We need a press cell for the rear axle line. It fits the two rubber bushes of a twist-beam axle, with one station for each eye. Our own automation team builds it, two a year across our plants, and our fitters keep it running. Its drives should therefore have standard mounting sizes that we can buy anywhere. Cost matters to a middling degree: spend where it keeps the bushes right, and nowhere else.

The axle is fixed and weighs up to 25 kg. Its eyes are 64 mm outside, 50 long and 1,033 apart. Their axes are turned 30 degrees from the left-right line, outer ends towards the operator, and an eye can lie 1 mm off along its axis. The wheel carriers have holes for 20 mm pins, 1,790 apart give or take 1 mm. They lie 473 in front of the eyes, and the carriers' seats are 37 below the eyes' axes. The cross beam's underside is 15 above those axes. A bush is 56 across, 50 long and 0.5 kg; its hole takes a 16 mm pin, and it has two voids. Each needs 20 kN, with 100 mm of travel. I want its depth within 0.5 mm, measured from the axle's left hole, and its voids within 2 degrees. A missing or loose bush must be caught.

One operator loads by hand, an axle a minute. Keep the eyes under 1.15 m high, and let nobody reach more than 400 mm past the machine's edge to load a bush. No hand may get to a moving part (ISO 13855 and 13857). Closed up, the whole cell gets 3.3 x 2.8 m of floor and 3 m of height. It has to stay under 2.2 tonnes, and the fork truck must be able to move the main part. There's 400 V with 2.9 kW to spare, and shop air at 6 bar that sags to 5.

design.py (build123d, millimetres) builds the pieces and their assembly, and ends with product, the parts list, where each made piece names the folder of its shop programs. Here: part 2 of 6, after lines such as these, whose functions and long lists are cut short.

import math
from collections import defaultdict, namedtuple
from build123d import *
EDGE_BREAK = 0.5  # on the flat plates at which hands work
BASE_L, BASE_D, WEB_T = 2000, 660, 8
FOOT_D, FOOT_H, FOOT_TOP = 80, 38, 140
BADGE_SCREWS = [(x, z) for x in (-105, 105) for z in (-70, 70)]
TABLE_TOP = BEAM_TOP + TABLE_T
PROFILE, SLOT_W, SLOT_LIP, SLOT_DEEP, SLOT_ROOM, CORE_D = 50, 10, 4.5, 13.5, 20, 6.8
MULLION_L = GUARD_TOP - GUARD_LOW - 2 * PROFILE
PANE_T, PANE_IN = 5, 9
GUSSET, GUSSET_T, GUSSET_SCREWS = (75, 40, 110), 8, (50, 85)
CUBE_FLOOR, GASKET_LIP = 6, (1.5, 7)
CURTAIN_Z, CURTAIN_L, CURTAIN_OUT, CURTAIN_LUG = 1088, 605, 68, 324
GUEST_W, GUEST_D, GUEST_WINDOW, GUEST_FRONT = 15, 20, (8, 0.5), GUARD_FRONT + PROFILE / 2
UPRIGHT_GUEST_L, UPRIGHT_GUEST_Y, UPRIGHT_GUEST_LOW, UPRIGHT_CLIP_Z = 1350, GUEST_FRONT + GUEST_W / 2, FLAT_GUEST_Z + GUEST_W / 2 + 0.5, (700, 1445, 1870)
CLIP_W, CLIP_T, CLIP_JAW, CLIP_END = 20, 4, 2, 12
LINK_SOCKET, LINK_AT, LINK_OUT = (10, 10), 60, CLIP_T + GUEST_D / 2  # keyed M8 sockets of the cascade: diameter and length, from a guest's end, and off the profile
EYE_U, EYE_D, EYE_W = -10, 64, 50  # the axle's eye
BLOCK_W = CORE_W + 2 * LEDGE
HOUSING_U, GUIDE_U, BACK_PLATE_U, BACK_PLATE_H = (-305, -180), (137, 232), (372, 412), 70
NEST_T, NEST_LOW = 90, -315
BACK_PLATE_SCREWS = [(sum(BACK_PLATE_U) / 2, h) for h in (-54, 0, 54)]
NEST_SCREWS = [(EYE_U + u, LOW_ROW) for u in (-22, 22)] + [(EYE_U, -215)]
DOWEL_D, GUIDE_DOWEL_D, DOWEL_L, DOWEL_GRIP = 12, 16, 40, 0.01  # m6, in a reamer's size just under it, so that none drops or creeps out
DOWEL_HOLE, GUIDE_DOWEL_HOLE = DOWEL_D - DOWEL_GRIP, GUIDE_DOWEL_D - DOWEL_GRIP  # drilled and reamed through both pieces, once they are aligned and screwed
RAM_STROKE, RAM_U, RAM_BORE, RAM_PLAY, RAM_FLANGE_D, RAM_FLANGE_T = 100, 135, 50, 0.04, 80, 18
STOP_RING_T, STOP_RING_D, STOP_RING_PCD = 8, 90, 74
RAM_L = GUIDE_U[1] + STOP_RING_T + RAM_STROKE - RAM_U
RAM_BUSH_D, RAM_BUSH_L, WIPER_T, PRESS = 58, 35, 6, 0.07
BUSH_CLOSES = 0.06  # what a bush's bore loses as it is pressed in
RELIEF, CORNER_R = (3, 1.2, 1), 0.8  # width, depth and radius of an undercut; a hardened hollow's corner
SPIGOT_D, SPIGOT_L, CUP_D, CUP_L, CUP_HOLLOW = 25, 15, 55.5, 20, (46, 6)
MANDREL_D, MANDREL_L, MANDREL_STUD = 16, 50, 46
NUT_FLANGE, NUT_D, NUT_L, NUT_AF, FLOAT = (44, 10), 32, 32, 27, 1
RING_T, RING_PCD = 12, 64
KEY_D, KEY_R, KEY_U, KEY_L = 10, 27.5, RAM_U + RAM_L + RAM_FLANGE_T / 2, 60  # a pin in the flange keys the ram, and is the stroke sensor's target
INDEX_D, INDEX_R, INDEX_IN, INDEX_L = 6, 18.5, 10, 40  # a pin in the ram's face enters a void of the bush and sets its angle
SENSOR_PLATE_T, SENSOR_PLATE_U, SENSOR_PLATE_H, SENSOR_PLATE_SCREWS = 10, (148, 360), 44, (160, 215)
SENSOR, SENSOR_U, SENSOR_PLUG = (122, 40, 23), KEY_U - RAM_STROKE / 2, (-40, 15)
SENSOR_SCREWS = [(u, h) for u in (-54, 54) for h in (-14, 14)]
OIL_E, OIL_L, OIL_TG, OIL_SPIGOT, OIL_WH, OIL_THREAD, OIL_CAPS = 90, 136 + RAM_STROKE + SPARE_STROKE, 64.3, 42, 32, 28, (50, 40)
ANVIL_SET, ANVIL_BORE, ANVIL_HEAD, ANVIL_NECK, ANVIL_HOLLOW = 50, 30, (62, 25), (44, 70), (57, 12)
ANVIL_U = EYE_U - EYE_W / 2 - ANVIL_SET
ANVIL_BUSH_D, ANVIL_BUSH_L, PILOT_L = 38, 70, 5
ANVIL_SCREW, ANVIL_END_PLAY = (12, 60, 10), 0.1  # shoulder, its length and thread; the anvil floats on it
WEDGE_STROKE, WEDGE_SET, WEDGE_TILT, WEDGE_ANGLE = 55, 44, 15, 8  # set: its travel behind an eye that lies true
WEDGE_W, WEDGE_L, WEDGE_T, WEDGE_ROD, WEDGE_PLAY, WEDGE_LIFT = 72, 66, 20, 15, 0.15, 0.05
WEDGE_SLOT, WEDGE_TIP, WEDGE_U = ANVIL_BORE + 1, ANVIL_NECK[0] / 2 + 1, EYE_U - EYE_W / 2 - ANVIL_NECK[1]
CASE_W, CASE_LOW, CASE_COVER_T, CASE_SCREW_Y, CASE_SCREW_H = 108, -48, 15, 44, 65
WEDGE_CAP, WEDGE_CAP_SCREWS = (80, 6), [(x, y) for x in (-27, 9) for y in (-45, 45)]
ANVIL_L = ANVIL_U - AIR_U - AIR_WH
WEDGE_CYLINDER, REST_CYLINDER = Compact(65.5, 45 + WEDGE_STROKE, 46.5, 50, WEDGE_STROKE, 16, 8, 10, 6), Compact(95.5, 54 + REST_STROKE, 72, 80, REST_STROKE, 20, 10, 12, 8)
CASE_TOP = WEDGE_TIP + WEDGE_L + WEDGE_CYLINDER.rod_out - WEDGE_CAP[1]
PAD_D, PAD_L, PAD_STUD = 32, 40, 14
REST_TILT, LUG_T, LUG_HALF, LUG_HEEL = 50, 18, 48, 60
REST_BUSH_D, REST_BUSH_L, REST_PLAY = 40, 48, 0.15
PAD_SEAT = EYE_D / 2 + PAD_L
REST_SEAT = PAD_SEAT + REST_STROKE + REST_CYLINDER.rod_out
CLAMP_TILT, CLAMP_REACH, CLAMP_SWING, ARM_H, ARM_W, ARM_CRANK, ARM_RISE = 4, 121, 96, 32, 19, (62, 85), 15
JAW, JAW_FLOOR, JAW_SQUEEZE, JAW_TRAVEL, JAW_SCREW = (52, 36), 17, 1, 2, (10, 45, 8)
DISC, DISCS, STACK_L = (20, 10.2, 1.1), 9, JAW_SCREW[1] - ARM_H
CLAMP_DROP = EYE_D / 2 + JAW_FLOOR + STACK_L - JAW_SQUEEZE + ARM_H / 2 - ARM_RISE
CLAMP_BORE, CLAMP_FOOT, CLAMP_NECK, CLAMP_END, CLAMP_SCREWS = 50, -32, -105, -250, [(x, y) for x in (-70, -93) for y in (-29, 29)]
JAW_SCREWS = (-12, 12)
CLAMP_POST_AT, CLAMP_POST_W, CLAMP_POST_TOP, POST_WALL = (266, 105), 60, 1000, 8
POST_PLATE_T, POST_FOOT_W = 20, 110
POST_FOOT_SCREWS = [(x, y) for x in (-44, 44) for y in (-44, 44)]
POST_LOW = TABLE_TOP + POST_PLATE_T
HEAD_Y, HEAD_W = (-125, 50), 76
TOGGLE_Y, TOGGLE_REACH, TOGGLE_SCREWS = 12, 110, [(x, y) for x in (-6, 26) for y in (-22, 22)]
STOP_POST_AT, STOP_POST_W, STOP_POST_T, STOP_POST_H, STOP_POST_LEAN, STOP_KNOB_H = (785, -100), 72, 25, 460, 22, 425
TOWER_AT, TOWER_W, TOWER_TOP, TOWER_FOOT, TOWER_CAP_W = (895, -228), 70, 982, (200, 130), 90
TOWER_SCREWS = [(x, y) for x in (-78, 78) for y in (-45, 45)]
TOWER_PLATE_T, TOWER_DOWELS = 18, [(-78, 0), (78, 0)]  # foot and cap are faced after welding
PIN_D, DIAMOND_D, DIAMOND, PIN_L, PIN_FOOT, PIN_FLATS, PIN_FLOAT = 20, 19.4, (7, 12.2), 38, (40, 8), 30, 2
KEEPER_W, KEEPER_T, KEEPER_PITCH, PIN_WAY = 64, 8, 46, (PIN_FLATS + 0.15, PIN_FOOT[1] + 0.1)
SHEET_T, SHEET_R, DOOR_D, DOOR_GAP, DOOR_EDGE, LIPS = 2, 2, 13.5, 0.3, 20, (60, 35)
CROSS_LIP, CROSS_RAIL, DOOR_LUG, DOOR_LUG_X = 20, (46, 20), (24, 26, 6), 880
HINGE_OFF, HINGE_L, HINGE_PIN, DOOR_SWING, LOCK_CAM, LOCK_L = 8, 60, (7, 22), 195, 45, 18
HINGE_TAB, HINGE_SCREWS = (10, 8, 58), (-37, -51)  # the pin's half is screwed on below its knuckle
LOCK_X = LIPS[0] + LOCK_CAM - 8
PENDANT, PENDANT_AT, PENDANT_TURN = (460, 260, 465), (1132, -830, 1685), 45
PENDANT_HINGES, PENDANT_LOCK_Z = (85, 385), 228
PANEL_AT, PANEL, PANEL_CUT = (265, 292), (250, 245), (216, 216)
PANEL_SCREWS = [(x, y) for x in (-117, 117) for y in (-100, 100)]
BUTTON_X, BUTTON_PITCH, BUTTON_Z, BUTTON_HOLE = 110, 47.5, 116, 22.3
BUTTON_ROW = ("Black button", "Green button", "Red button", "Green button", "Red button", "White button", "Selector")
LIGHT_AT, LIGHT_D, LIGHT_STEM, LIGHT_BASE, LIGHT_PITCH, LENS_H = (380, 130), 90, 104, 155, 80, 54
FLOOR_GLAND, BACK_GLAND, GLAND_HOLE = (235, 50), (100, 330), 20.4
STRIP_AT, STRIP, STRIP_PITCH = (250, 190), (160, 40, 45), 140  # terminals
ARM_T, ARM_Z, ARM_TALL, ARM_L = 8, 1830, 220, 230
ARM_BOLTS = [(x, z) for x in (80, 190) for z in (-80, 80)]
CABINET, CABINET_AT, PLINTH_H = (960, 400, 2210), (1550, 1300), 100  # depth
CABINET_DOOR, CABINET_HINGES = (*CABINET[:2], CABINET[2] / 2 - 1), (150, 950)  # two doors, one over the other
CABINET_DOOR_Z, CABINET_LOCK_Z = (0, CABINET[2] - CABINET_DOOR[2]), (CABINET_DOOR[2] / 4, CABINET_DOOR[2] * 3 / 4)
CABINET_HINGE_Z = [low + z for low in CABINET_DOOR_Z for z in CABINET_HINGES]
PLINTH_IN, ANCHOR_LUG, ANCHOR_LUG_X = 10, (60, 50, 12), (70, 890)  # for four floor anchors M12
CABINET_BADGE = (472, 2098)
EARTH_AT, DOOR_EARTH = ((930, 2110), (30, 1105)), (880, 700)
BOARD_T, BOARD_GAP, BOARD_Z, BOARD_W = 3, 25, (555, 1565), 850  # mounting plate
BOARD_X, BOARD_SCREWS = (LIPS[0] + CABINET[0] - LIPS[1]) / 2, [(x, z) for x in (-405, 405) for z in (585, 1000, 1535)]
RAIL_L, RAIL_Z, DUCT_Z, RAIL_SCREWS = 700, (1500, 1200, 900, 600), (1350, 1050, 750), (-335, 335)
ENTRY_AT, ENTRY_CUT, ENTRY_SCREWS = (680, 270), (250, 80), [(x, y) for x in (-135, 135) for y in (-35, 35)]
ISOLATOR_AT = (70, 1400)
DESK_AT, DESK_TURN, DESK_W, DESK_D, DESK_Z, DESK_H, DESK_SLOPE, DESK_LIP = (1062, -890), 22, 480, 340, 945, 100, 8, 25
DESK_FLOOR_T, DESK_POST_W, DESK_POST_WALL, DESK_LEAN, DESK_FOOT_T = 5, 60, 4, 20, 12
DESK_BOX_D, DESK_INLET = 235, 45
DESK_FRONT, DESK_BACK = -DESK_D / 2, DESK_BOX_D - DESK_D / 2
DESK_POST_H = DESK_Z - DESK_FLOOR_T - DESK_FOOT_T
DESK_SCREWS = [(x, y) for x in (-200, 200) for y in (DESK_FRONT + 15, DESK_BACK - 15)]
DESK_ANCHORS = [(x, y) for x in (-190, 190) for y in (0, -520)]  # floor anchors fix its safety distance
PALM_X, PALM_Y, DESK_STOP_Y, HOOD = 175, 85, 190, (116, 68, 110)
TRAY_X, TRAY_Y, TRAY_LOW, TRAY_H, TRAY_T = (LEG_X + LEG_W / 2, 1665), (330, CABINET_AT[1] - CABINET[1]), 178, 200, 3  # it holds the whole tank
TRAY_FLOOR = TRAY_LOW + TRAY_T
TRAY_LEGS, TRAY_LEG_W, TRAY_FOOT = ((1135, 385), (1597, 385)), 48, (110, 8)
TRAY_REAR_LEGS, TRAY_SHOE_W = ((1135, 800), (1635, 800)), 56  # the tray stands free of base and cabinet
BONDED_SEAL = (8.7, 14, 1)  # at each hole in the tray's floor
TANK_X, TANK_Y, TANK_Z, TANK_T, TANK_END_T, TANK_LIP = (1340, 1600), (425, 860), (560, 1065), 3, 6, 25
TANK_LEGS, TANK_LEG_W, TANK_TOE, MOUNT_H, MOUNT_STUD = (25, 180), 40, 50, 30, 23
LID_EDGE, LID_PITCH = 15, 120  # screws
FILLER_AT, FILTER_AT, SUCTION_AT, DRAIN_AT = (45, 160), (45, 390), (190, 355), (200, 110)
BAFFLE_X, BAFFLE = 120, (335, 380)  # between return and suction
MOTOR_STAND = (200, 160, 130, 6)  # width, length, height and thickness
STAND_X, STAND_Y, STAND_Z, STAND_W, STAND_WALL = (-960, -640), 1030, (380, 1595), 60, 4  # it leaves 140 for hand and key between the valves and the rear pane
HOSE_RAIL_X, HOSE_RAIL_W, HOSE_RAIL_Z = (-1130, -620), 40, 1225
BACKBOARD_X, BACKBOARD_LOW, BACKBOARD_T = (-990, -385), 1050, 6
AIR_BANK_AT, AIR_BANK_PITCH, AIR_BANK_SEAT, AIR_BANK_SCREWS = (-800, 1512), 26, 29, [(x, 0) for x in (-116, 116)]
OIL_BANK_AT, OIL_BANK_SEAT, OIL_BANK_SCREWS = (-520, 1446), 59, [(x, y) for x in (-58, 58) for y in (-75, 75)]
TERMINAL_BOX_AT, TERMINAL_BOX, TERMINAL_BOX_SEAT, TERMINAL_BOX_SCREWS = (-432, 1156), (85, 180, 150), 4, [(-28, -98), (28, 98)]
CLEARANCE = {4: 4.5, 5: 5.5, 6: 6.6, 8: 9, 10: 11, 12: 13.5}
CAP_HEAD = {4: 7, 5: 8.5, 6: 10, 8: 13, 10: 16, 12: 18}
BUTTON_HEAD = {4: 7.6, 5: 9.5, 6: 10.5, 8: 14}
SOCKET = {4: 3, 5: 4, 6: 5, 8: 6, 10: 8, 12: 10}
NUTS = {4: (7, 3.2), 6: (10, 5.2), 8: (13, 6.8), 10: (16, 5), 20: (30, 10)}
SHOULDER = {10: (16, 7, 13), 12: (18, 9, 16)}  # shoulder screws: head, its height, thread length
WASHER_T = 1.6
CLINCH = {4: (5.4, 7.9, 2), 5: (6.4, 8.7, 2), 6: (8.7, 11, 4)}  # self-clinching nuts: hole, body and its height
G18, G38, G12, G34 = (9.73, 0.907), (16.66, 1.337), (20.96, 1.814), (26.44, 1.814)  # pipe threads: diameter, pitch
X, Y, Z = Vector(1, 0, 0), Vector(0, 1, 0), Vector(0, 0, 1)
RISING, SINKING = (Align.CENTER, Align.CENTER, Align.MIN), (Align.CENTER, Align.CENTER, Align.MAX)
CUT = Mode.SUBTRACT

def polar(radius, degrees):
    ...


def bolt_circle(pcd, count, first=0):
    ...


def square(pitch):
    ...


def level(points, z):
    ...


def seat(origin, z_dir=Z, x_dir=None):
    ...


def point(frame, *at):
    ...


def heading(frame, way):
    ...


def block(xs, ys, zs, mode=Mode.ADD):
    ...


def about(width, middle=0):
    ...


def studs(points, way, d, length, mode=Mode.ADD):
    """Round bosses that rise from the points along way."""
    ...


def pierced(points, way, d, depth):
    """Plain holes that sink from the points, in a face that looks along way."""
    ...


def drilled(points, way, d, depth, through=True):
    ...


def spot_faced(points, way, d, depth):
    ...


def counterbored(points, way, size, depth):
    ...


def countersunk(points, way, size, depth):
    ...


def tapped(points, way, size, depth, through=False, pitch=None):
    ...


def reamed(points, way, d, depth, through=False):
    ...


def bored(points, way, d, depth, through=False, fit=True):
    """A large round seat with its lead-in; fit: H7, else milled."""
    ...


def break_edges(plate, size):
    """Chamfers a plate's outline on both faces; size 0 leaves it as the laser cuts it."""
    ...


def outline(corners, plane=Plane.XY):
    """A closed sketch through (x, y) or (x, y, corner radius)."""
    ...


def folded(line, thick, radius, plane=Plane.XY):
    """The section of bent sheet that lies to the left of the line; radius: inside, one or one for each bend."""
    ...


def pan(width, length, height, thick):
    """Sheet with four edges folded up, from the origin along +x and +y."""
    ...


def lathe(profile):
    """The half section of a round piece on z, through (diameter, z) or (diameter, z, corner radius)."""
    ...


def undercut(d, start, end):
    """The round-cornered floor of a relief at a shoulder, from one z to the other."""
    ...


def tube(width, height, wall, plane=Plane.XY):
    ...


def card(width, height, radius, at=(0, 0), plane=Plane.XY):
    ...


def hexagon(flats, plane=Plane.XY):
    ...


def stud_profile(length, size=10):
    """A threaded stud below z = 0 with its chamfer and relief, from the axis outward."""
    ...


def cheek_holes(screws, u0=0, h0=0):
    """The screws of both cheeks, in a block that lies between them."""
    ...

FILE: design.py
def make_cylinder_plate():  # it stands in a slot in each cheek
    length = BACK_PLATE_U[1] - BACK_PLATE_U[0]
    with BuildPart() as plate:
        block((0, length), about(BLOCK_W), about(2 * BACK_PLATE_H))
        bored([(length, 0, 0)], X, OIL_SPIGOT + 0.05, length, through=True)  # gland of an ISO 6020-2 cylinder
        counterbored([(0, y, z) for y, z in square(OIL_TG)], -X, 12, length)
        cheek_holes(BACK_PLATE_SCREWS, BACK_PLATE_U[0])
    return plate.part


RAM_D = RAM_BORE - RAM_PLAY
RAM_OUTSIDE = [(RAM_D - 3, 0), (RAM_D, 1.5), (RAM_D, RAM_L - RELIEF[0]), *undercut(RAM_D, RAM_L - RELIEF[0], RAM_L), (RAM_FLANGE_D, RAM_L), (RAM_FLANGE_D, RAM_L + RAM_FLANGE_T - 1),
               (RAM_FLANGE_D - 2, RAM_L + RAM_FLANGE_T)]
RAM_SOCKET = [(SPIGOT_D + 2, 0), (SPIGOT_D, 1), (SPIGOT_D, SPIGOT_L + 1)]
RAM_RECESS = [(NUT_FLANGE[0] + 2 * FLOAT, RAM_L + RAM_FLANGE_T), (NUT_FLANGE[0] + 2 * FLOAT, RAM_L + RAM_FLANGE_T - NUT_FLANGE[1] - 0.1)]


def make_ram():
    with BuildPart() as ram:
        revolve(lathe([(0, RAM_SOCKET[-1][1])] + RAM_SOCKET[::-1] + RAM_OUTSIDE + RAM_RECESS + [(0, RAM_RECESS[-1][1])]), Axis.Z)
        tapped([(0, 0, SPIGOT_L + 1)], -Z, 10, 20)
        tapped(level(bolt_circle(RING_PCD, 4, 45), RAM_L + RAM_FLANGE_T), Z, 6, RAM_FLANGE_T, through=True)
        reamed([(RAM_FLANGE_D / 2, 0, KEY_U - RAM_U)], X, KEY_D - DOWEL_GRIP, RAM_FLANGE_D / 2 - KEY_R + 0.5)
        reamed([(INDEX_R, 0, 0)], -Z, INDEX_D - DOWEL_GRIP, INDEX_IN + 1)
    return ram.part


def sleeve(inner, outer, length):
    """Outside and bore of a bush, chamfered at both ends."""
    return [(outer - 1, 0), (outer, 1), (outer, length - 1), (outer - 1, length)], [(inner + 1, length), (inner, length - 0.5), (inner, 0.5), (inner + 1, 0)]


RAM_BUSH = sleeve(RAM_BORE + BUSH_CLOSES, RAM_BUSH_D + PRESS, RAM_BUSH_L)
ANVIL_BUSH = sleeve(ANVIL_BORE + BUSH_CLOSES, ANVIL_BUSH_D + PRESS, ANVIL_BUSH_L)
REST_BUSH = sleeve(PAD_D + REST_PLAY + BUSH_CLOSES, REST_BUSH_D + PRESS, REST_BUSH_L)
STOP_RING = sleeve(RAM_BORE + 2, STOP_RING_D, STOP_RING_T)
COUPLING_RING = sleeve(NUT_D + 2 * FLOAT, RAM_FLANGE_D, RING_T)


def make_ram_bush():
    with BuildPart() as bush:
        revolve(lathe(RAM_BUSH[0] + RAM_BUSH[1]), Axis.Z)
    return bush.part


def make_anvil_bush():
    with BuildPart() as bush:
        revolve(lathe(ANVIL_BUSH[0] + ANVIL_BUSH[1]), Axis.Z)
    return bush.part


def make_rest_bush():  # takes the side load off the rest's rod
    with BuildPart() as bush:
        revolve(lathe(REST_BUSH[0] + REST_BUSH[1]), Axis.Z)
    return bush.part


def make_stop_ring():  # ground to the bush's depth at try-out
    with BuildPart() as ring:
        revolve(lathe(STOP_RING[0] + STOP_RING[1]), Axis.Z)
        countersunk(level(bolt_circle(STOP_RING_PCD, 4, 45), STOP_RING_T), Z, 5, STOP_RING_T)
    return ring.part


def make_coupling_ring():
    with BuildPart() as ring:
        revolve(lathe(COUPLING_RING[0] + COUPLING_RING[1]), Axis.Z)
        counterbored(level(bolt_circle(RING_PCD, 4, 45), RING_T), Z, 6, RING_T)
    return ring.part


NUT_OUTSIDE = [(NUT_FLANGE[0] - 1, 0), (NUT_FLANGE[0], 0.5), (NUT_FLANGE[0], NUT_FLANGE[1]), (NUT_D, NUT_FLANGE[1]), (NUT_D, NUT_L - 1), (NUT_D - 2, NUT_L)]
NUT_FLATS_L = 7


def make_coupling_nut():
    with BuildPart() as nut:
        revolve(lathe([(0, 0)] + NUT_OUTSIDE + [(0, NUT_L)]), Axis.Z)
        tapped([(0, 0, NUT_L)], Z, 20, NUT_L, through=True, pitch=1.5)  # rod end of an ISO 6020-2 cylinder
        for side in (-1, 1):
            block((side * NUT_AF / 2, side * NUT_D), about(NUT_D), (NUT_L - NUT_FLATS_L, NUT_L), CUT)
    return nut.part


CUP_OUTSIDE = [(CUP_D - 1, -CUP_L), (CUP_D, 0.5 - CUP_L), (CUP_D, 0), *undercut(SPIGOT_D, 0, RELIEF[0]), (SPIGOT_D - RAM_PLAY, RELIEF[0]), (SPIGOT_D - RAM_PLAY, SPIGOT_L - 1), (SPIGOT_D - 2, SPIGOT_L)]
CUP_INSIDE = [(CUP_HOLLOW[0], -CUP_L), (CUP_HOLLOW[0], CUP_HOLLOW[1] - CUP_L, CORNER_R)]


def make_press_cup():  # bears on the bush's outer sleeve only
    with BuildPart() as cup:
        revolve(lathe([(0, CUP_INSIDE[-1][1])] + CUP_INSIDE[::-1] + CUP_OUTSIDE + [(0, SPIGOT_L)]), Axis.Z)
        drilled([(0, 0, SPIGOT_L)], Z, 10.2, SPIGOT_L + CUP_L - CUP_HOLLOW[1])
        drilled([(INDEX_R, 0, 0)], Z, INDEX_D + 0.2, CUP_L - CUP_HOLLOW[1])
    return cup.part


MANDREL_NOSE = [(MANDREL_D, 0), (MANDREL_D, MANDREL_L - 6), (MANDREL_D - 5, MANDREL_L)]
PLUNGER_Z, PLUNGER = 32, (6, 7)


def make_mandrel():  # carries the bush and screws the cup to the ram
    with BuildPart() as mandrel:
        revolve(lathe(stud_profile(MANDREL_STUD) + MANDREL_NOSE + [(0, MANDREL_L)]), Axis.Z)
        drilled([(0, MANDREL_D / 2, 22)], Y, 5, MANDREL_D)  # for a tommy bar
        reamed([(MANDREL_D / 2, 0, PLUNGER_Z)], X, PLUNGER[0], PLUNGER[1] + 2)
    return mandrel.part


ANVIL_D, ANVIL_WEB = ANVIL_BORE - RAM_PLAY, ANVIL_SCREW[1] - ANVIL_END_PLAY
ANVIL_OUTSIDE = [(ANVIL_HEAD[0] - 1, 0), (ANVIL_HEAD[0], 0.5), (ANVIL_HEAD[0], ANVIL_HEAD[1] - 1), (ANVIL_HEAD[0] - 2, ANVIL_HEAD[1]), (ANVIL_NECK[0], ANVIL_HEAD[1], CORNER_R),
                 (ANVIL_NECK[0], ANVIL_NECK[1] - 0.5), (ANVIL_NECK[0] - 1, ANVIL_NECK[1]), *undercut(ANVIL_D, ANVIL_NECK[1], ANVIL_NECK[1] + RELIEF[0]), (ANVIL_D, ANVIL_NECK[1] + RELIEF[0]),
                 (ANVIL_D, ANVIL_L - 1.5), (ANVIL_D - 3, ANVIL_L)]
ANVIL_INSIDE = [(ANVIL_HOLLOW[0], 0), (*ANVIL_HOLLOW, CORNER_R)]


def make_anvil():  # the wedge bears on its shoulder, on both sides of the shank
    with BuildPart() as anvil:
        revolve(lathe([(0, ANVIL_HOLLOW[1])] + ANVIL_INSIDE[::-1] + ANVIL_OUTSIDE + [(0, ANVIL_L)]), Axis.Z)
        spot_faced([(0, 0, 0)], -Z, 20, ANVIL_L - ANVIL_WEB)
        drilled([(0, 0, ANVIL_L)], Z, ANVIL_SCREW[0] + 1, ANVIL_WEB)
    return anvil.part


WEDGE_SLOPE = math.tan(math.radians(WEDGE_ANGLE))


def make_wedge():  # a fork; x runs from its tip, and z from the face that slides on the seat
    with BuildPart() as wedge:
        extrude(outline([(0, 0), (WEDGE_L, 0), (WEDGE_L, WEDGE_T + WEDGE_L * WEDGE_SLOPE), (0, WEDGE_T)], Plane.XZ), WEDGE_W / 2 - WEDGE_PLAY, both=True)
        with BuildSketch():
            SlotCenterToCenter(2 * (WEDGE_STROKE - WEDGE_TIP), WEDGE_SLOT)
        extrude(amount=2 * WEDGE_T, mode=CUT)
        tapped([(WEDGE_L, 0, WEDGE_ROD - WEDGE_LIFT)], X, WEDGE_CYLINDER.thread, 20, through=True)
    return wedge.part


# The case has x along the press axis, from the housing. The wedge's seat leans in it, so that the wedge's front stays square to the axis.
CASE_SCREWS = [(y, h) for y in (-CASE_SCREW_Y, CASE_SCREW_Y) for h in (0, CASE_SCREW_H)]
CASE_L = WEDGE_U - HOUSING_U[1] + 2
CASE_FLOOR = WEDGE_U - HOUSING_U[1] - polar(WEDGE_T + WEDGE_LIFT, WEDGE_ANGLE)[0] - polar(WEDGE_SET - WEDGE_TIP, WEDGE_ANGLE)[1]
WEDGE_SEAT = Pos(CASE_FLOOR, 0, 0) * Rot(0, -WEDGE_ANGLE, 0)
CAP_SEAT = WEDGE_SEAT * Pos(WEDGE_ROD, 0, CASE_TOP)


def case_height(x):
    return CAP_SEAT.position.Z + (x - CAP_SEAT.position.X) * WEDGE_SLOPE


def make_wedge_case():
    with BuildPart() as case:
        extrude(outline([(0, CASE_LOW), (CASE_L, CASE_LOW), (CASE_L, case_height(CASE_L)), (0, case_height(0))], Plane.XZ), CASE_W / 2, both=True)
        bored([(0, 0, 0)], -X, ANVIL_BUSH_D + 0.1, ANVIL_U - ANVIL_NECK[1] - HOUSING_U[1], through=True)
        spot_faced([(CASE_L, 0, 0)], X, ANVIL_NECK[0] + 1, CASE_L - (ANVIL_U - ANVIL_NECK[1] - HOUSING_U[1]) + 2)
        with Locations(WEDGE_SEAT):
            Box(CASE_L, WEDGE_W, 4 * CASE_TOP, align=(Align.MIN, Align.CENTER, Align.CENTER), mode=CUT)
        drilled([(CASE_L, y, h) for y, h in CASE_SCREWS if not h], X, CLEARANCE[8], CASE_L)
        tapped([(CASE_L, y, h) for y, h in CASE_SCREWS if h], X, 8, 22)
        tapped([point(CAP_SEAT, *at) for at in WEDGE_CAP_SCREWS], heading(CAP_SEAT, Z), 6, 14)
    return case.part


def make_wedge_cover():
    with BuildPart() as cover:
        block((0, CASE_COVER_T), about(CASE_W), (CASE_LOW, math.floor(case_height(CASE_L))))
        bored([(CASE_COVER_T, 0, 0)], X, ANVIL_HEAD[0] + 1, CASE_COVER_T, through=True, fit=False)
        counterbored([(CASE_COVER_T, y, h) for y, h in CASE_SCREWS], X, 8, CASE_COVER_T)
    return cover.part


def make_wedge_cap():  # carries the wedge's cylinder
    length, thick = WEDGE_CAP
    with BuildPart() as cap:
        extrude(card(length, CASE_W, 3), thick)
        pierced([(0, 0)], -Z, WEDGE_CYLINDER.rod + 2, thick)
        pierced(WEDGE_CAP_SCREWS, -Z, CLEARANCE[6], thick)
        tapped(level(square(WEDGE_CYLINDER.pitch), thick), Z, WEDGE_CYLINDER.screw, thick, through=True)
    return cap.part


# The nest lies in its own x = v and y = h, about the eye's middle.
REST_WAY, PAD_WAY = Vector(*polar(1, REST_TILT)), Vector(*polar(1, 180 - REST_TILT))
CLAMP_AHEAD, CLAMP_UP = Vector(*polar(1, 180 + CLAMP_TILT)), Vector(*polar(1, 90 + CLAMP_TILT))
CLAMP_PIVOT = CLAMP_UP * CLAMP_DROP - CLAMP_AHEAD * CLAMP_REACH


def nest_corners():
    at_rest = lambda back, up: tuple(Z.cross(REST_WAY) * up - REST_WAY * back)[:2]
    at_pad = lambda up: tuple(PAD_WAY.cross(Z) * up - PAD_WAY * PAD_SEAT)[:2]
    at_clamp = lambda x: tuple(CLAMP_PIVOT + CLAMP_AHEAD * x + CLAMP_UP * CLAMP_FOOT)[:2]
    half, low, lug, heel = BLOCK_W / 2, NEST_LOW, REST_SEAT - LUG_T, at_rest(REST_SEAT, -LUG_HEEL)
    waist = heel[1] - (heel[0] + half) * math.tan(math.radians(REST_TILT))
    vee = ((PAD_SEAT - lug) / (2 * REST_WAY.X), -(PAD_SEAT + lug) / (2 * REST_WAY.Y))
    return [(-half, low), (half, low), (half, -165, 15), (at_clamp(CLAMP_NECK)[0], 5, 20), at_clamp(CLAMP_NECK), at_clamp(-25), (*at_pad(45), 30), (*vee, 15),
            at_rest(lug, LUG_HALF), at_rest(REST_SEAT, LUG_HALF), (*heel, 11), (-half, waist)]


def make_nest():  # its foot stands in a slot in each cheek
    with BuildPart() as nest:
        extrude(outline(nest_corners()), NEST_T / 2, both=True)
        lug = seat(-REST_WAY * REST_SEAT, -REST_WAY, Z)
        reamed([lug.position], -REST_WAY, REST_BUSH_D, LUG_T, through=True)
        tapped([point(lug, p) for p in square(REST_CYLINDER.pitch)], -REST_WAY, REST_CYLINDER.screw, LUG_T, through=True)
        tapped([-PAD_WAY * PAD_SEAT], PAD_WAY, REST_CYLINDER.thread, PAD_STUD + 3)
        tapped([CLAMP_PIVOT + CLAMP_AHEAD * x + CLAMP_UP * CLAMP_FOOT + Z * y for x, y in CLAMP_SCREWS], CLAMP_UP, 8, 20)
        for side in (-1, 1):
            tapped([(side * BLOCK_W / 2, h, u - EYE_U) for u, h in NEST_SCREWS], X * side, 10, 24)
    return nest.part


PAD_BODY = [(PAD_D, 0), (PAD_D, PAD_L - 1.5), (PAD_D - 3, PAD_L)]


def make_rest_pad():  # ground at try-out, so that the eye lies on the press axis
    with BuildPart() as pad:
        revolve(lathe(stud_profile(PAD_STUD, REST_CYLINDER.thread) + PAD_BODY + [(0, PAD_L)]), Axis.Z)
        drilled([(PAD_D / 2, 0, PAD_L / 2)], X, 6, PAD_D)  # for a tommy bar
    return pad.part


def make_clamp_jaw():  # z = 0 is the floor of its spring pockets; its top meets the arm before the springs are flat
    top = STACK_L - JAW_TRAVEL
    with BuildPart() as jaw:
        block(about(JAW[0]), about(JAW[1]), (-JAW_FLOOR, top))
        spot_faced([(x, 0, top) for x in JAW_SCREWS], Z, DISC[0] + 1, top)
        tapped([(x, 0, 0) for x in JAW_SCREWS], Z, JAW_SCREW[2], JAW_FLOOR, through=True)
    return jaw.part


def make_sensor_plate():  # its slot guides the ram's key; x is u from the slot's middle
    with BuildPart() as plate:
        extrude(card(SENSOR_PLATE_U[1] - SENSOR_PLATE_U[0], SENSOR_PLATE_H, 4, (sum(SENSOR_PLATE_U) / 2 - SENSOR_U, 0)), SENSOR_PLATE_T)
        with BuildSketch():
            SlotCenterPoint((RAM_STROKE / 2, 0), (-RAM_STROKE / 2 - 1, 0), KEY_D + 0.2)
        extrude(amount=SENSOR_PLATE_T, mode=CUT)
        drilled([(u - SENSOR_U, 0, SENSOR_PLATE_T) for u in SENSOR_PLATE_SCREWS], Z, CLEARANCE[6], SENSOR_PLATE_T)
        tapped(level(SENSOR_SCREWS, SENSOR_PLATE_T), Z, 4, SENSOR_PLATE_T, through=True)
    return plate.part


# ======== Posts ========
def make_post_foot():
    with BuildPart() as foot:
        extrude(card(POST_FOOT_W, POST_FOOT_W, 5), POST_PLATE_T)
        drilled(level(POST_FOOT_SCREWS, POST_PLATE_T), Z, CLEARANCE[10], POST_PLATE_T)
    return foot.part


def post(width, length):
    with BuildPart() as column:
        extrude(tube(width, width, POST_WALL), length)
        drilled([(0, width / 2, 50)], Y, 5, POST_WALL)  # vent
    return column.part


def make_clamp_post():
    return post(CLAMP_POST_W, CLAMP_POST_TOP - POST_LOW)


def toggle_screws():
    return [(y, TOGGLE_Y - x) for x, y in TOGGLE_SCREWS]


def make_post_head():
    with BuildPart() as head:
        extrude(card(HEAD_W, HEAD_Y[1] - HEAD_Y[0], 5, (0, sum(HEAD_Y) / 2)), POST_PLATE_T)
        tapped(level(toggle_screws(), POST_PLATE_T), Z, 6, 14)
        tapped([(0, TOGGLE_Y - TOGGLE_REACH, POST_PLATE_T)], Z, REST_CYLINDER.thread, POST_PLATE_T, through=True)
    return head.part


def make_clamp_riser():
    with BuildPart() as riser:
        Box(70, 60, PAD_L, align=RISING)
        drilled(level(toggle_screws(), PAD_L), Z, CLEARANCE[6], PAD_L)
    return riser.part


def stop_knob_x():
    return STOP_POST_LEAN * STOP_KNOB_H / STOP_POST_H


def make_stop_post():
    half = STOP_POST_W / 2
    with BuildPart() as stop:
        extrude(outline([(-half, 0), (half, 0), (half + STOP_POST_LEAN, STOP_POST_H, 28), (STOP_POST_LEAN - half, STOP_POST_H, 28)]), STOP_POST_T / 2, both=True)
        tapped([(stop_knob_x(), STOP_KNOB_H, STOP_POST_T / 2)], Z, 10, STOP_POST_T, through=True)
    return stop.part


def make_tower_foot():
    with BuildPart() as foot:
        extrude(card(*TOWER_FOOT, 5), TOWER_PLATE_T)
        drilled(TOWER_SCREWS, -Z, CLEARANCE[10], TOWER_PLATE_T)
        reamed(level(TOWER_DOWELS, TOWER_PLATE_T), Z, DOWEL_HOLE, TOWER_PLATE_T, through=True)
    return foot.part


def make_tower():
    return post(TOWER_W, TOWER_TOP - TABLE_TOP - TOWER_PLATE_T)


def make_tower_cap():
    with BuildPart() as cap:
        extrude(card(TOWER_CAP_W, TOWER_CAP_W, 5), TOWER_PLATE_T)
        block(about(PIN_WAY[0]), about(TOWER_CAP_W), (TOWER_PLATE_T - PIN_WAY[1], TOWER_PLATE_T), CUT)  # the way for the pin's foot
        tapped(level(square(KEEPER_PITCH), TOWER_PLATE_T), Z, 6, 12)
    return cap.part

def make_pin_keeper():  # the axle's wheel carrier lies on it, and its slot ends the pin's travel
    with BuildPart() as keeper:
        extrude(card(KEEPER_W, KEEPER_W, 5), KEEPER_T)
        with BuildSketch():
            SlotOverall(PIN_D + 2 * PIN_FLOAT, PIN_D + 0.5, rotation=90)
        extrude(amount=KEEPER_T, mode=CUT)
        countersunk(level(square(KEEPER_PITCH), KEEPER_T), Z, 6, KEEPER_T)
    return keeper.part


def pin_profile(d):
    foot_d, foot = PIN_FOOT
    return [(foot_d - 1, 0), (foot_d, 0.5), (foot_d, foot), *undercut(d, foot, foot + RELIEF[0]), (d, foot + RELIEF[0]), (d, PIN_L - 8), (d - 8, PIN_L)]


def floating_pin(d):
    revolve(lathe([(0, 0)] + pin_profile(d) + [(0, PIN_L)]), Axis.Z)
    for side in (-1, 1):
        block((side * PIN_FLATS / 2, side * PIN_FOOT[0]), about(PIN_FOOT[0]), (0, PIN_FOOT[1]), CUT)


def make_locating_pin():  # takes the axle's left wheel carrier
    with BuildPart() as pin:
        floating_pin(PIN_D)
    return pin.part


DIAMOND_Z = PIN_WAY[1] + KEEPER_T - 0.5
DIAMOND_CORNERS = [(DIAMOND[0], 0), (0, DIAMOND[1]), (-DIAMOND[0], 0), (0, -DIAMOND[1])]


def make_diamond_pin():  # takes the right one, whose hole may lie 1.5 off pitch
    with BuildPart() as pin:
        floating_pin(DIAMOND_D)
        with BuildSketch(Plane.XY.offset(DIAMOND_Z)):
            Circle(PIN_D)
            Polygon(*DIAMOND_CORNERS, mode=CUT)
        extrude(amount=PIN_L, mode=CUT)
    return pin.part


# ======== Pendant and cabinet ========
def walls(line, height):
    """Bent sheet that stands between a housing's end plates."""
    extrude(folded(line, SHEET_T, SHEET_R, Plane.XY.offset(SHEET_T)), height - 2 * SHEET_T, dir=Z)


def hinge_screws(size, hinges, y=0):
    return [(size[0] - DOOR_EDGE + HINGE_OFF, y, z + down) for z in hinges for down in HINGE_SCREWS]


def pendant_end():
    extrude(card(*PENDANT[:2], SHEET_R + SHEET_T, (PENDANT[0] / 2, PENDANT[1] / 2)), SHEET_T)


def door(size, locks):
    """Face down on z = 0: x as the housing's, y down from its top."""
    pan(size[0] - LIPS[0], size[2], DOOR_D - DOOR_GAP, SHEET_T)
    with BuildSketch() as keyhole:  # for the cam lock, with its flats
        with Locations(*[on_door(size, LOCK_X, z) for z in locks]):
            Circle(19.2 / 2)
            Rectangle(20, 16.2, mode=Mode.INTERSECT)
    extrude(keyhole.sketch, SHEET_T, mode=CUT)


def on_door(size, x, z):
    return x - LIPS[0] + DOOR_EDGE, size[2] - z


def make_pendant_shell():
    width, depth, height = PENDANT
    with BuildPart() as shell:
        walls([(width - LIPS[1], 0), (width, 0), (width, depth), (0, depth), (0, 0), (LIPS[0], 0)], height)
        pierced(hinge_screws(PENDANT, PENDANT_HINGES), -Y, CLINCH[4][0], SHEET_T)
        pierced([(x, depth, ARM_Z - PENDANT_AT[2] + z) for x, z in ARM_BOLTS], Y, CLEARANCE[8], SHEET_T)
        pierced([(BACK_GLAND[0], depth, BACK_GLAND[1])], Y, GLAND_HOLE, SHEET_T)
    return shell.part


def make_pendant_roof():
    with BuildPart() as roof:
        pendant_end()
        pierced([LIGHT_AT], -Z, BUTTON_HOLE, SHEET_T)
    return roof.part


def make_pendant_floor():
    with BuildPart() as floor:
        pendant_end()
        pierced([FLOOR_GLAND], -Z, GLAND_HOLE, SHEET_T)
        pierced([(x, STRIP_AT[1]) for x in about(STRIP_PITCH, STRIP_AT[0])], -Z, CLEARANCE[5], SHEET_T)
    return floor.part


def make_pendant_door():
    x, y = on_door(PENDANT, *PANEL_AT)
    with BuildPart() as leaf:
        door(PENDANT, [PENDANT_LOCK_Z])
        extrude(card(*PANEL_CUT, 2, (x, y)), SHEET_T, mode=CUT)
        pierced([(x + a, y + b) for a, b in PANEL_SCREWS], -Z, CLEARANCE[4], SHEET_T)
        pierced([on_door(PENDANT, BUTTON_X + k * BUTTON_PITCH, BUTTON_Z) for k in range(len(BUTTON_ROW))], -Z, BUTTON_HOLE, SHEET_T)
    return leaf.part


def make_cabinet_wall():  # the side that looks toward the machine
    width, depth, height = CABINET
    on_wall = lambda at, points: [(at[0] + x, depth, at[1] + z) for x, z in points]
    with BuildPart() as wall:
        block((0, width), (depth - SHEET_T, depth), (SHEET_T, height - SHEET_T))
        pierced(on_wall(CABINET_BADGE, BADGE_SCREWS), Y, CLEARANCE[4], SHEET_T)
        pierced(on_wall((0, 0), EARTH_AT) + on_wall((BOARD_X, 0), BOARD_SCREWS) + on_wall(ENTRY_AT, ENTRY_SCREWS), Y, CLEARANCE[6], SHEET_T)
        extrude(card(*ENTRY_CUT, 5, ENTRY_AT, Plane.XZ.offset(-depth)), SHEET_T, mode=CUT)
    return wall.part


def make_cabinet_lock_side():
    with BuildPart() as side:
        walls([(0, CABINET[1] - SHEET_T), (0, 0), (LIPS[0], 0)], CABINET[2])
        pierced([(0, *ISOLATOR_AT)], -X, BUTTON_HOLE, SHEET_T)
    return side.part


def make_cabinet_hinge_side():
    width, depth, height = CABINET
    with BuildPart() as side:
        walls([(width - LIPS[1], 0), (width, 0), (width, depth - SHEET_T)], height)
        pierced(hinge_screws(CABINET, CABINET_HINGE_Z), -Y, CLINCH[4][0], SHEET_T)
    return side.part


def make_cabinet_end():
    width, depth, corner = *CABINET[:2], SHEET_R + SHEET_T
    with BuildPart() as end:
        extrude(outline([(0, 0, corner), (width, 0, corner), (width, depth), (0, depth)]), SHEET_T, dir=Z)
    return end.part


def cross_lip(size):
    """The seal's seat along the top or bottom of a housing's opening."""
    with BuildPart() as lip:
        block((0, size[0] - sum(LIPS)), (0, CROSS_LIP), (0, SHEET_T))
    return lip.part


def make_pendant_lip():
    return cross_lip(PENDANT)


def make_cabinet_lip():
    return cross_lip(CABINET)


def make_cross_rail():  # both doors seal on it
    half, deep = CROSS_RAIL[0] / 2, CROSS_RAIL[1]
    with BuildPart() as rail:
        extrude(folded([(-half, deep), (-half, 0), (half, 0), (half, deep)], SHEET_T, SHEET_R, Plane.YZ), CABINET[0] - sum(LIPS), dir=X)
    return rail.part


def make_door_lug():  # it lies under the lip above it, so that a shut door can't be lifted off its hinges
    width, reach, thick = DOOR_LUG
    with BuildPart() as lug:
        extrude(outline([(-width / 2, 0), (width / 2, 0), (width / 2, reach, 5), (-width / 2, reach, 5)]), thick, dir=-Z)
    return lug.part


def make_cabinet_door():
    with BuildPart() as leaf:
        door(CABINET_DOOR, CABINET_LOCK_Z)
        pierced([on_door(CABINET_DOOR, *DOOR_EARTH)], -Z, CLEARANCE[6], SHEET_T)
    return leaf.part


def make_plinth():
    with BuildPart() as plinth:
        pan(CABINET[0] - 2 * PLINTH_IN, CABINET[1] - 2 * PLINTH_IN, PLINTH_H, TRAY_T)
    return plinth.part


def make_anchor_lug():  # the floor anchor is the builder's
    width, reach, thick = ANCHOR_LUG
    with BuildPart() as lug:
        extrude(outline([(-width / 2, 0), (width / 2, 0), (width / 2, reach, 10), (-width / 2, reach, 10)]), thick, dir=Z)
        pierced([(0, reach - 20)], -Z, CLEARANCE[12], thick)
    return lug.part


def make_mounting_plate():
    with BuildPart() as plate:
        extrude(card(BOARD_W, BOARD_Z[1] - BOARD_Z[0], 5, (0, sum(BOARD_Z) / 2)), BOARD_T)
        pierced(BOARD_SCREWS, -Z, CLEARANCE[6], BOARD_T)
        drilled([(x, z, BOARD_T) for x in RAIL_SCREWS for z in RAIL_Z + DUCT_Z], Z, CLINCH[5][0], BOARD_T)
    return plate.part


# ======== Desk ========
DESK_BACK_H = DESK_H + DESK_BOX_D * math.tan(math.radians(DESK_SLOPE))


def desk_top(x, y):
    """A place on the sloping top, y up the slope from its front edge."""
    return Pos(0, DESK_FRONT, DESK_H) * Rot(DESK_SLOPE, 0, 0) * Pos(x, y, 0)


def make_desk_shell():
    front, back = DESK_FRONT, DESK_BACK
    line = [(back - DESK_LIP, 0), (back, 0), (back, DESK_BACK_H), (front, DESK_H), (front, 0), (front + DESK_LIP, 0)]
    with BuildPart() as shell:
        extrude(folded(line, SHEET_T, SHEET_R, Plane.YZ), DESK_W / 2 - SHEET_T, both=True)
        pierced([desk_top(*p).position for p in ((-PALM_X, PALM_Y), (PALM_X, PALM_Y), (0, DESK_STOP_Y))], Vector(0, *polar(1, 90 + DESK_SLOPE)), BUTTON_HOLE, SHEET_T)
        drilled(level(DESK_SCREWS, 0), -Z, CLINCH[4][0], SHEET_T)
    return shell.part


def make_desk_side():
    front, back, r = DESK_FRONT, DESK_BACK, SHEET_R + SHEET_T
    with BuildPart() as side:
        extrude(outline([(front, 0, r), (back, 0, r), (back, DESK_BACK_H, r), (front, DESK_H, r)]), SHEET_T, dir=Z)
    return side.part


def make_hood():
    width, height, length = HOOD
    with BuildPart() as hood:
        extrude(folded([(width / 2, 0), (width / 2, height), (-width / 2, height), (-width / 2, 0)], SHEET_T, SHEET_R, Plane.XZ), length / 2, both=True)
    return hood.part


def make_desk_floor(edge=EDGE_BREAK):
    with BuildPart() as floor:
        extrude(card(DESK_W, DESK_D, 5), DESK_FLOOR_T)
        break_edges(floor, edge)
        pierced(DESK_SCREWS, -Z, 5, DESK_FLOOR_T)
        pierced([(0, 0)], -Z, 40, DESK_FLOOR_T)  # cable way
    return floor.part


DESK_POST_L = DESK_POST_H / math.cos(math.radians(DESK_LEAN))


def make_desk_post():
    with BuildPart() as column:
        extrude(tube(DESK_POST_W, DESK_POST_W, DESK_POST_WALL, Plane.XY.offset(-DESK_POST_W)), DESK_POST_L + 2 * DESK_POST_W)
        mitre = Vector(0, *polar(1, 90 - DESK_LEAN))
        split(bisect_by=Plane((0, 0, 0), X, mitre), keep=Keep.TOP)
        split(bisect_by=Plane((0, 0, DESK_POST_L), X, mitre), keep=Keep.BOTTOM)
        tapped([(-DESK_POST_W / 2, 0, DESK_INLET)], -X, 20, DESK_POST_WALL, through=True, pitch=1.5)  # for the conduit
    return column.part


def make_desk_foot(edge=EDGE_BREAK):  # from the post's foot forward under the desk
    half = [(220, 50, 10), (220, -50, 10), (55, -50, 20), (55, -470, 20), (220, -470, 10), (220, -570, 10)]
    with BuildPart() as foot:
        extrude(outline(half + [(-x, y, r) for x, y, r in half[::-1]]), DESK_FOOT_T, dir=Z)
        break_edges(foot, edge)
        pierced(DESK_ANCHORS, -Z, CLEARANCE[10], DESK_FOOT_T)
    return foot.part


# ======== Tray, tank and valve stand ========
TANK_W, TANK_L, TANK_H = (b - a for a, b in (TANK_X, TANK_Y, TANK_Z))
MOUNT_Z = TRAY_FLOOR + BONDED_SEAL[2]
TANK_DROP = TANK_Z[0] - MOUNT_Z - MOUNT_H
TANK_ENDS = (TANK_Y[0] - TANK_END_T, TANK_Y[1])
MOUNT_Y = -30
LID_SCREWS = [(x, TANK_L / 2 + k * LID_PITCH) for x in (LID_EDGE, TANK_W - LID_EDGE) for k in (-1, 0, 1)]


def tank_mounts():
    return [(TANK_X[0] + x, y + MOUNT_Y) for x in TANK_LEGS for y in TANK_ENDS]


def make_tray():
    corner = Vector(TRAY_X[0], TRAY_Y[0], TRAY_LOW)
    with BuildPart() as tray:
        pan(TRAY_X[1] - TRAY_X[0], TRAY_Y[1] - TRAY_Y[0], TRAY_H, TRAY_T)
        pierced([Vector(x, y, TRAY_LOW) - corner for x, y in tank_mounts()], -Z, CLEARANCE[8], TRAY_T)
    return tray.part


def make_tray_leg():
    with BuildPart() as leg:
        extrude(tube(TRAY_LEG_W, TRAY_LEG_W, 3), TRAY_LOW - TRAY_FOOT[1])
        drilled([(0, TRAY_LEG_W / 2, 40)], Y, 5, 3)  # vent
    return leg.part


def make_tray_foot():
    with BuildPart() as foot:
        Cylinder(TRAY_FOOT[0] / 2, TRAY_FOOT[1], align=RISING)
        pierced([(0, TRAY_FOOT[0] / 2 - 15)], -Z, CLEARANCE[8], TRAY_FOOT[1])  # for a floor anchor
    return foot.part


def make_tray_shoe():
    with BuildPart() as shoe:
        extrude(card(TRAY_SHOE_W, TRAY_SHOE_W, 6), TRAY_FOOT[1])
    return shoe.part


def make_motor_stand():  # it holds the motor up near the tray's rim; its ends are open, so that oil gets under it
    width, length, height, thick = MOTOR_STAND
    with BuildPart() as stand:
        extrude(folded([(width / 2, -height), (width / 2, 0), (-width / 2, 0), (-width / 2, -height)], thick, thick, Plane.XZ), length / 2, both=True)
    return stand.part


def make_tank_side():  # the tank holds 55 litres
    with BuildPart() as side:
        extrude(folded([(TANK_LIP, TANK_H), (0, TANK_H), (0, 0)], TANK_T, TANK_T, Plane.XZ), TANK_L, dir=Y)
        drilled(level(LID_SCREWS[:3], TANK_H), Z, CLINCH[6][0], TANK_T)
    return side.part


def make_tank_floor():
    with BuildPart() as floor:
        block((TANK_T, TANK_W - TANK_T), (0, TANK_L), (0, TANK_T))
        pierced([SUCTION_AT], -Z, 26.6, TANK_T)
        pierced([DRAIN_AT], -Z, 22, TANK_T)
    return floor.part


def make_tank_baffle():
    with BuildPart() as baffle:
        block((0, BAFFLE[0]), (0, BAFFLE[1]), (0, TANK_T))
    return baffle.part


def make_tank_end():
    with BuildPart() as end:
        block((-4, TANK_W + 4), (0, TANK_END_T), (-4, TANK_H))
        for x in TANK_LEGS:
            leg = folded([(-TANK_TOE, -TANK_DROP), (TANK_END_T, -TANK_DROP), (TANK_END_T, 0)], TANK_END_T, 8, Plane.YZ.offset(x))
            extrude(leg, TANK_LEG_W / 2, both=True)
        drilled([(x, MOUNT_Y, -TANK_DROP) for x in TANK_LEGS], -Z, CLEARANCE[8], TANK_END_T)
    return end.part


def make_tank_lid(edge=EDGE_BREAK):  # it and its screws are bedded in liquid gasket, which is left out
    with BuildPart() as lid:
        extrude(card(TANK_W + 8, TANK_L + 2 * TANK_END_T, 4, (TANK_W / 2, TANK_L / 2)), TANK_END_T)
        break_edges(lid, edge)
        pierced(LID_SCREWS, -Z, CLEARANCE[6], TANK_END_T)
        tapped(level((FILLER_AT, FILTER_AT), TANK_END_T), Z, G12[0], TANK_END_T, through=True, pitch=G12[1])  # G1/2
    return lid.part


def make_stand_arm():
    with BuildPart() as arm:
        extrude(tube(STAND_W - 10, STAND_W, STAND_WALL), STAND_Y - STAND_W / 2 - BASE_D)
        drilled([(0, -STAND_W / 2, 120)], -Y, 5, STAND_WALL)  # vent
    return arm.part


def make_stand_post():
    with BuildPart() as column:
        extrude(tube(STAND_W, STAND_W, STAND_WALL), STAND_Z[1] - STAND_Z[0])
    return column.part


def make_hose_rail():
    with BuildPart() as rail:
        extrude(tube(HOSE_RAIL_W, HOSE_RAIL_W, 3), HOSE_RAIL_X[1] - HOSE_RAIL_X[0])
    return rail.part


def make_valve_panel(edge=EDGE_BREAK):
    """x as the machine's, y up from the panel's lower edge."""
    height = STAND_Z[1] - BACKBOARD_LOW
    with BuildPart() as panel:
        extrude(card(BACKBOARD_X[1] - BACKBOARD_X[0], height, 5, (sum(BACKBOARD_X) / 2, height / 2)), BACKBOARD_T)
        break_edges(panel, edge)
        for (x0, z0), screws in ((AIR_BANK_AT, AIR_BANK_SCREWS), (OIL_BANK_AT, OIL_BANK_SCREWS), (TERMINAL_BOX_AT, TERMINAL_BOX_SCREWS)):
            tapped([(x0 + x, z0 + z - BACKBOARD_LOW, BACKBOARD_T) for x, z in screws], Z, 6, BACKBOARD_T, through=True)
    return panel.part


# ======== Bought: fasteners ========
def shank(size, length):
    return [(0, -length), (size - 1.2, -length), (size, 0.6 - length)]


def make_cap_screw(size, length):  # ISO 4762
    head = CAP_HEAD[size]
    with BuildPart() as screw:
        revolve(lathe(shank(size, length) + [(size, 0), (head, 0), (head, 0.9 * size), (head - 0.2 * size, size), (0, size)]), Axis.Z)
        extrude(hexagon(SOCKET[size], Plane.XY.offset(size)), -0.55 * size, mode=CUT)
    return screw.part


def make_button_screw(size, length):  # ISO 7380
    head, height = BUTTON_HEAD[size], 0.55 * size
    with BuildPart() as screw:
        revolve(lathe(shank(size, length) + [(size, 0), (head, 0), (head, 0.2 * height), (0.8 * head, 0.65 * height), (0.5 * head, height), (0, height)]), Axis.Z)
        extrude(hexagon(SOCKET[size] - 1, Plane.XY.offset(height)), -0.6 * height, mode=CUT)
    return screw.part


def make_countersunk_screw(size, length):  # ISO 10642
    with BuildPart() as screw:
        revolve(lathe(shank(size, length) + [(size, -0.62 * size), (2.24 * size, 0), (0, 0)]), Axis.Z)
        extrude(hexagon(SOCKET[size] - 1), -0.4 * size, mode=CUT)
    return screw.part


def make_stop_bolt():  # ISO 4017 M10 x 60
    with BuildPart() as bolt:
        extrude(hexagon(16), 6.4)
        revolve(lathe(shank(10, 60) + [(10, 0), (16, 0), (19, 1), (19, 5.4), (16, 6.4), (0, 6.4)]), Axis.Z, mode=Mode.INTERSECT)
        revolve(lathe(shank(10, 60) + [(10, 0), (0, 0)]), Axis.Z)
    return bolt.part


def make_earth_stud():
    with BuildPart() as stud:
        revolve(lathe(shank(6, 16) + [(6, 0), (12, 0), (11, 2.5), (0, 3.5)]), Axis.Z)
    return stud.part


def make_earth_lug():  # ring terminal on a toothed washer; the wire leaves toward -y
    with BuildPart() as lug:
        Cylinder(6, 2, align=RISING)
        block(about(5), (-14, 0), (1, 2))
        studs([(0, -12, 3.5)], -Y, 6, 12)
        pierced([(0, 0)], -Z, 6.4, 2)
    return lug.part


def make_rod_stud():  # threaded rod M10 x 30
    with BuildPart() as rod:
        revolve(lathe(shank(10, 30) + [(10, 0), (0, 0)]), Axis.Z)
    return rod.part


def make_grease_nipple():  # DIN 71412 A, M8 x 1
    with BuildPart() as nipple:
        revolve(lathe(shank(8, 5.5) + [(8, 0), (6, 0), (6, 3), (4.9, 4.4), (4.9, 5.8), (6.5, 6.8), (6.5, 7.9), (3.2, 10.5), (0, 10.5)]), Axis.Z)
        extrude(hexagon(9), 3)
        pierced([(0, 0, -5.5)], -Z, 2.5, 8.5)
    return nipple.part


def nut(size, flats, height):
    with BuildPart() as ring:
        extrude(hexagon(flats), height)
        revolve(lathe([(size, 0), (flats, 0), (1.2 * flats, 0.05 * flats), (1.2 * flats, height - 0.05 * flats), (flats, height), (size, height)]), Axis.Z, mode=Mode.INTERSECT)
    return ring.part


def make_nut(size):  # ISO 4032 to M8, ISO 4035 above
    return nut(size, *NUTS[size])


def make_clinch_nut(size):
    hole, body, height = CLINCH[size]
    with BuildPart() as ring:
        revolve(lathe([(size, -0.9), (hole, -0.9), (hole, 0), (body, 0), (body, height), (size, height)]), Axis.Z)
    return ring.part


def make_dowel(d):  # ISO 8735, m6; its thread draws it out of a blind hole
    with BuildPart() as pin:
        Cylinder((d + 0.015) / 2, DOWEL_L, align=RISING)
        chamfer(pin.edges().filter_by(GeomType.CIRCLE), d / 10)
        pierced([(0, 0)], -Z, d / 2, d)
    return pin.part


def make_plain_pin(d, length):  # ISO 8734, m6
    with BuildPart() as pin:
        Cylinder((d + 0.015) / 2, length, align=RISING)
        chamfer(pin.edges().filter_by(GeomType.CIRCLE), d / 10)
    return pin.part


def make_shoulder_screw(d, length, size):  # ISO 7379; the shoulder ends on z = 0
    head, height, thread_l = SHOULDER[d]
    with BuildPart() as screw:
        revolve(lathe(shank(size, thread_l) + [(size, 0), (d - 0.02, 0), (d - 0.02, length), (head, length), (head, length + height - 1), (head - 2, length + height), (0, length + height)]), Axis.Z)
        extrude(hexagon(d / 2, Plane.XY.offset(length + height)), -0.6 * height, mode=CUT)
    return screw.part


def make_jaw_spring():  # discs in series, as fitted; the lowest stands on its outer edge
    outer, inner, thick = DISC
    pitch = STACK_L / DISCS
    cone = pitch - thick
    notch = lambda rim, root, k: [(rim, k * pitch - cone), (root, k * pitch), (rim, k * pitch + cone)]
    outside = [(outer, 0)] + [p for k in range(1, DISCS, 2) for p in notch(outer, inner + 0.6, k)] + [(outer, STACK_L - cone), (inner + 0.6, STACK_L)]
    inside = [(outer - 0.6, 0), (inner, cone)] + [p for k in range(2, DISCS, 2) for p in notch(inner, outer - 0.6, k)] + [(inner, STACK_L)]
    with BuildPart() as stack:
        revolve(lathe(outside + inside[::-1]), Axis.Z)
    return stack.part


def make_ring(bore, outer, thick):  # a spacer, bonded seal or sealing ring, as tightened
    with BuildPart() as ring:
        revolve(lathe([(bore, 0), (outer, 0), (outer, thick), (bore, thick)]), Axis.Z)
    return ring.part


def make_grommet(hole, panel):
    with BuildPart() as grommet:
        revolve(lathe([(hole - 5, 2), (hole + 5, 2, 0.8), (hole + 5, 0), (hole, 0), (hole, -panel), (hole + 2, -panel), (hole, -panel - 2), (hole - 5, -panel - 2)]), Axis.Z)
    return grommet.part


def make_hammer_nut(size):  # for slot 10; the slot runs along x
    with BuildPart() as hammer:
        extrude(outline([(-9.75, 0), (9.75, 0), (9.75, -3.5), (7.25, -6), (-7.25, -6), (-9.75, -3.5)], Plane.YZ), 4.9, both=True)
        Box(9.8, 9.8, 2.5, align=RISING)
        pierced([(0, 0, 2.5)], Z, size, 8.5)
    return hammer.part


def make_motor_stud():  # ISO 13918 PT, M8 x 20
    with BuildPart() as stud:
        revolve(lathe([(0, 0), (9, 0), (9, 0.75), (8.5, 1), (7, 1), (7, 2), (8, 2), (8, 19.2), (6.8, 20), (0, 20)]), Axis.Z)
    return stud.part


def make_weld_stud():  # ISO 13918 PT, M6 x 12
    with BuildPart() as stud:
        revolve(lathe([(0, 0), (7.5, 0), (7.5, 0.75), (7, 1), (5.3, 1), (5.3, 2), (6, 2), (6, 11.4), (4.8, 12), (0, 12)]), Axis.Z)
    return stud.part


def make_washer():  # ISO 7089, M6
    with BuildPart() as washer:
        revolve(lathe([(6.4, 0), (12, 0), (12, WASHER_T), (6.4, WASHER_T)]), Axis.Z)
    return washer.part


def make_standoff():
    with BuildPart() as standoff:
        extrude(hexagon(13), BOARD_GAP)
        pierced([(0, 0)], -Z, 6, BOARD_GAP)
    return standoff.part


def make_levelling_foot():
    with BuildPart() as foot:
        revolve(lathe([(0, 0), (FOOT_D, 0), (FOOT_D, FOOT_H - 6), (FOOT_D - 12, FOOT_H), (20, FOOT_H), (20, FOOT_TOP - 1.5), (17, FOOT_TOP), (0, FOOT_TOP)]), Axis.Z)
        extrude(hexagon(24, Plane.XY.offset(FOOT_H)), 12)
    return foot.part


def make_star_knob():
    with BuildPart() as knob:
        revolve(lathe(shank(10, 60) + [(10, 0), (18, 0), (18, 12), (42, 17), (42, 26), (34, 30), (0, 30)]), Axis.Z)
        pierced(level(bolt_circle(48, 7), 30), Z, 12, 20)
    return knob.part


def make_rubber_mount():
    with BuildPart() as mount:
        revolve(lathe(shank(8, MOUNT_STUD) + [(8, 0), (40, 0), (40, 2), (37, MOUNT_H / 2), (40, MOUNT_H - 2), (40, MOUNT_H), (8, MOUNT_H), (8, MOUNT_H + MOUNT_STUD), (0, MOUNT_H + MOUNT_STUD)]), Axis.Z)
    return mount.part


# ======== Bought: guard ========
def make_corner_cube():
    """Screws leave it along +x, +y and +z, and go in from the opposite faces."""
    with BuildPart() as cube:
        Box(PROFILE, PROFILE, PROFILE)
        chamfer(cube.edges(), 1)
        Box(*[PROFILE - 2 * CUBE_FLOOR] * 3, mode=CUT)
        for way in (X, Y, Z):
            studs([(0, 0, 0)], way, CLEARANCE[8], PROFILE / 2, CUT)
            studs([(0, 0, 0)], -way, 15, PROFILE / 2, CUT)
    return cube.part


def make_gusset():
    reach, width, height = GUSSET
    with BuildPart() as gusset:
        extrude(outline([(0, 0), (reach, 0), (reach, GUSSET_T), (GUSSET_T, height), (0, height)], Plane.XZ), width / 2, both=True)
        block((GUSSET_T, reach), about(width - 10), (GUSSET_T, height), CUT)
        pierced([(GUSSET_SCREWS[0], 0, 0)], -Z, CLEARANCE[8], GUSSET_T)
        pierced([(0, 0, GUSSET_SCREWS[1])], -X, CLEARANCE[8], GUSSET_T)
    return gusset.part


def make_pane_gasket():
    """It opens toward +x, from the profile's face at x = 0; its lips pinch the pane."""
    half = [(-PANE_IN, PANE_T / 2), (GASKET_LIP[0], PANE_T / 2 - 0.7), GASKET_LIP, (0, GASKET_LIP[1]), (0, SLOT_W / 2), (-SLOT_LIP, SLOT_W / 2), (-SLOT_LIP, SLOT_W / 2 + 2), (-SLOT_DEEP, SLOT_W / 2 - 1)]
    with BuildPart() as gasket:
        extrude(outline(half + [(x, -y) for x, y in half[::-1]]), MULLION_L, dir=Z)
    return gasket.part


def make_curtain_window():
    with BuildPart() as window:
        extrude(card(22, 440, 3, plane=Plane.XY.offset(CURTAIN_OUT - 2)), 2)
    return window.part


def make_light_curtain():
    with BuildPart() as curtain:
        extrude(card(44, CURTAIN_OUT, 6, (0, CURTAIN_OUT / 2), Plane.XZ), CURTAIN_L / 2, both=True)
        extrude(card(30, 2 * CURTAIN_LUG + 24, 5), 4)
        pierced([(0, y) for y in about(2 * CURTAIN_LUG)], -Z, CLEARANCE[6], 4)
        studs([(0, -CURTAIN_L / 2, 40)], -Y, 14, 12)
        studs([(0, -CURTAIN_L / 2, LINK_OUT)], -Y, *LINK_SOCKET)  # for its guests
        add(make_curtain_window(), mode=CUT)
    return curtain.part


def curtain_guest(length):
    """It runs along y and looks along z, with beams from end to end."""
    with BuildPart() as guest:
        extrude(card(GUEST_W, GUEST_D, 2, (0, LINK_OUT), Plane.XZ), length, dir=Y)
        block(about(GUEST_WINDOW[0]), (0, length), (CLIP_T + GUEST_D - GUEST_WINDOW[1], CLIP_T + GUEST_D), CUT)
        for way in (X, -X):
            studs([Vector(0, LINK_AT, LINK_OUT) + way * (GUEST_W / 2)], way, *LINK_SOCKET)
    return guest.part


def make_upright_guest():
    return curtain_guest(UPRIGHT_GUEST_L)
